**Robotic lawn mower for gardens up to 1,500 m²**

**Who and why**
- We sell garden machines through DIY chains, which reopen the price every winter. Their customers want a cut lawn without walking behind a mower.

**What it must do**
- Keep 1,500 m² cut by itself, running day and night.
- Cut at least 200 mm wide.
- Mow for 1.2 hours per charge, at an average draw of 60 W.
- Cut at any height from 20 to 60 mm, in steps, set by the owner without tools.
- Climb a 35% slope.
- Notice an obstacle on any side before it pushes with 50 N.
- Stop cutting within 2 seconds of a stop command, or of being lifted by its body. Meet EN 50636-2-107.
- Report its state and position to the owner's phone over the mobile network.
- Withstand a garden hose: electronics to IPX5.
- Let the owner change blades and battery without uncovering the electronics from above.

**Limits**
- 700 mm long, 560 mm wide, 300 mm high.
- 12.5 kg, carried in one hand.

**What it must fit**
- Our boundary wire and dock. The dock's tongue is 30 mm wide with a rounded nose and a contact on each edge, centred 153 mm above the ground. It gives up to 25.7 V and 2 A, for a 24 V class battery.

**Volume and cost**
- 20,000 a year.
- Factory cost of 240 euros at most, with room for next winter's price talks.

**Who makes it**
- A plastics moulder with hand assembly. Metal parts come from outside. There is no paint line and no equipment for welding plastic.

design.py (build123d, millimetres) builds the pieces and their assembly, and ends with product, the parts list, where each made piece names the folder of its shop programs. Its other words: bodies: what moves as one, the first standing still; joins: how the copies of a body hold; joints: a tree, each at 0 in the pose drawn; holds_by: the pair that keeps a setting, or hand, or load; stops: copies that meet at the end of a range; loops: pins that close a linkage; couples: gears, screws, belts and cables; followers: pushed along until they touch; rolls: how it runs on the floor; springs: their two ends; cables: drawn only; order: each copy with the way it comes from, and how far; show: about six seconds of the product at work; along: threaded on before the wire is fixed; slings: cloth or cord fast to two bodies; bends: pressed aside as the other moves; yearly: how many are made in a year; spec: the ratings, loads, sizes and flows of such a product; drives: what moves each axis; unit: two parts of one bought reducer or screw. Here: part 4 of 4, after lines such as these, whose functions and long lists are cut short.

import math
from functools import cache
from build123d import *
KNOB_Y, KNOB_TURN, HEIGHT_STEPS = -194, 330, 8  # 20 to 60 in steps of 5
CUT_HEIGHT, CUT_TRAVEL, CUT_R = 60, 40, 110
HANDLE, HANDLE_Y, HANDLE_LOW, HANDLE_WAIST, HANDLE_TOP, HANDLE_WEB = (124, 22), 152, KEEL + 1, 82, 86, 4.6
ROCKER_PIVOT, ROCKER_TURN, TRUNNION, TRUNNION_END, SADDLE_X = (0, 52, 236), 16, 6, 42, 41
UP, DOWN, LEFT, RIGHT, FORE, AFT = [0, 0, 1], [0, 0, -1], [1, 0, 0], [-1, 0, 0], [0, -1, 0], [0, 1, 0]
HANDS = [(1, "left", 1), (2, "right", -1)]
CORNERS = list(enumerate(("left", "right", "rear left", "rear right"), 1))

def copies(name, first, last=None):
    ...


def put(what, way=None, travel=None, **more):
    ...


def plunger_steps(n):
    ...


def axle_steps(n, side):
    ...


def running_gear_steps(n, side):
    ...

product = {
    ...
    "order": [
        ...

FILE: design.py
        put("@guide", UP, 70), put("Bellows-1", DOWN, 40), put("Clamp ring-1", DOWN, 40), put(copies("Guide screw", 6), DOWN, 25), put("Cam sleeve-1", UP, 70),
        {"group": "cutter", "steps": [put("Motor cup-1"), put(["Spindle seal-1"] + copies("Screw seal", 7, 9), UP, 100), put(["Cutter motor-1", "Cutter rotor-1"], UP, 115)]},
        put("@cutter", UP, 130), put("Guard-1", DOWN, 30), put(copies("Motor screw", 3), DOWN, 30), put("Disc hub-1", DOWN, 25), put("Hub washer-1", DOWN, 10), put("Hub screw-1", DOWN, 20),
        *[step for n, _, side in HANDS for step in axle_steps(n, side)],
        {"group": "strap", "steps": [put("Battery strap-1"), put("Battery pad-1", DOWN, 25)]}, put("@strap", UP, 60), put(copies("Strap screw", 2), UP, 70),
        put(["Main board-1", "Front board-1"], UP, 40), put(copies("Board screw", 10), UP, 45), put("Lid seal-1", UP, 15),
        {"group": "rocker", "steps": [put("Start key-1"), put("Stop key-1", UP, 35), put(copies("Key screw", 2), DOWN, 35), put(copies("Key magnet", 2), DOWN, 10), put("Detent spring-2", DOWN, 15), put("Detent screw-2", DOWN, 20)]},
        *[step for n, _ in CORNERS for step in plunger_steps(n)],
        {"group": "lid", "steps": [
            put("Lid-1"), put(["Vent seal-1", "Grommet-1", "Lamp window-1"], UP, 15), put("Vent-1", UP, 20), put("Vent nut-1", DOWN, 20),
            put(["Key board-1", "Radio module-1"] + copies("Lift board", 2), DOWN, 75), put(copies("Lid board screw", 10), DOWN, 80), put("Detent spring-1", DOWN, 60), put("Detent screw-1", DOWN, 65),
            put("Pinion-1", DOWN, 100), put("Knob seal-1", UP, 20), put("@rocker", UP, 40), put("Console-1", UP, 50), put("Dial-1", UP, 30), put(copies("Console screw", 2) + copies("Dial screw", 2), UP, 45), put("Light guide-1", UP, 45),
            {"group": "knob", "steps": [put("Knob-1"), put("Knob grip-1", DOWN, 25)]}, put("@knob", UP, 30), put("Knob screw-1", UP, 30), put("Knob cap-1", UP, 15),
            put(copies("Well vent", 4), UP, 45), put(copies("Plunger cushion", 4), UP, 45), *[put(f"@plunger {n}", UP, 45) for n, _ in CORNERS], put(copies("Lift spring", 4), UP, 90), *[put(f"@cap {n}", UP, 60) for n, _ in CORNERS],
            put(copies("Cap screw", 8), UP, 20), put(copies("Post boot", 4), UP, 60)]},
        put("@lid", UP, 60), put(copies("Lid screw", 14), UP, 25),
        {"group": "socket", "steps": [put("Contact carrier-1"), put(copies("Charging contact", 2), UP, 25), put(copies("Ring terminal", 2), UP, 25), put(copies("Contact screw", 2), FORE, 35)]},
        put("@socket", FORE, 25), put(copies("Carrier screw", 2), UP, 40),
        *[step for n, _, side in HANDS for step in running_gear_steps(n, side)],
        {"group": "disc", "steps": [put("Blade disc-1"), put(copies("Blade insert", 3), UP, 15), put(copies("Blade", 3), DOWN, 10), put(copies("Blade screw", 3), DOWN, 15)]},
        put("@disc", DOWN, 25), put(copies("Disc screw", 3), DOWN, 20),
        put("Battery-1", DOWN, 60), {"group": "hatch", "steps": [put("Battery hatch-1"), put("Hatch seal-1", UP, 15)]}, put("@hatch", DOWN, 20), put(copies("Hatch screw", 4), DOWN, 25),
        {"group": "bumper", "steps": [put("Bumper-1"), put(copies("Bump magnet", 2) + copies("Buffer", 2), AFT, 15)]},
        {"group": "skirt", "steps": [put("Skirt-1"), put("@bumper", FORE, 70), put(copies("Nose screw", 4), UP, 70)]},
        {"group": "tail", "steps": [put("Tail panel-1"), put(copies("Buffer", 3, 4), FORE, 15)]},
        {"group": "shell", "steps": [
            put("Hood-1"), put(copies("Ball socket", 4), DOWN, 20), put(["Top frame-1", "Front trim-1"], UP, 60), put("Trim cover-1", UP, 40), put(copies("Trim screw", 14), DOWN, 25),
            put("@skirt", path=[[0, 0, -30], [0, 0, -200]]), put("@tail", AFT, 80), put(copies("Shell screw", 18), DOWN, 200)]},
        put("@shell", UP, 220),
    ],
    "show": [
        {"move": {"stop": ROCKER_TURN}, "seconds": 0.2},
        {"move": {"knob": KNOB_TURN * 6 / HEIGHT_STEPS}, "seconds": 1.2},
        {"move": {"stop": 0}, "light": True, "seconds": 0.3},
        {"move": {"roll": 500, "cutter": 2160}, "seconds": 2.2, "steady": True},
        {"move": {"post 1.tilt": -10, "post 3.tilt": -10, "cutter": 2520}, "seconds": 0.4},
        {"move": {"roll": 380, "post 1.tilt": 0, "post 3.tilt": 0, "left swivel": 180, "right swivel": 180, "cutter": 3600}, "seconds": 1.2},
        {"move": {"stop": ROCKER_TURN, "cutter": 3780}, "seconds": 0.5},
    ],
    "spec": {
        "size": [500, 620, 260], "grams": 11000, "volts": 24, "watts": 60, "run_hours": 1.2,
        "ip": 25,  # the chassis is IPX5, with no figure for solids; the disc is open underneath
        "work": [{"drive": "knob", "by": "hand", "out": "height", "travel": CUT_TRAVEL, "newtons": 15}],
        "loads": [{"joint": "knob", "newton_metres": 3}, {"joint": "stop", "newtons": 100},
                  {"on": "Tub-1", "newtons": 110, "way": AFT, "at": [0, HANDLE_Y - HANDLE[1] / 2, HANDLE_WAIST - 5]}],  # carried nose down by its handle
    },
}
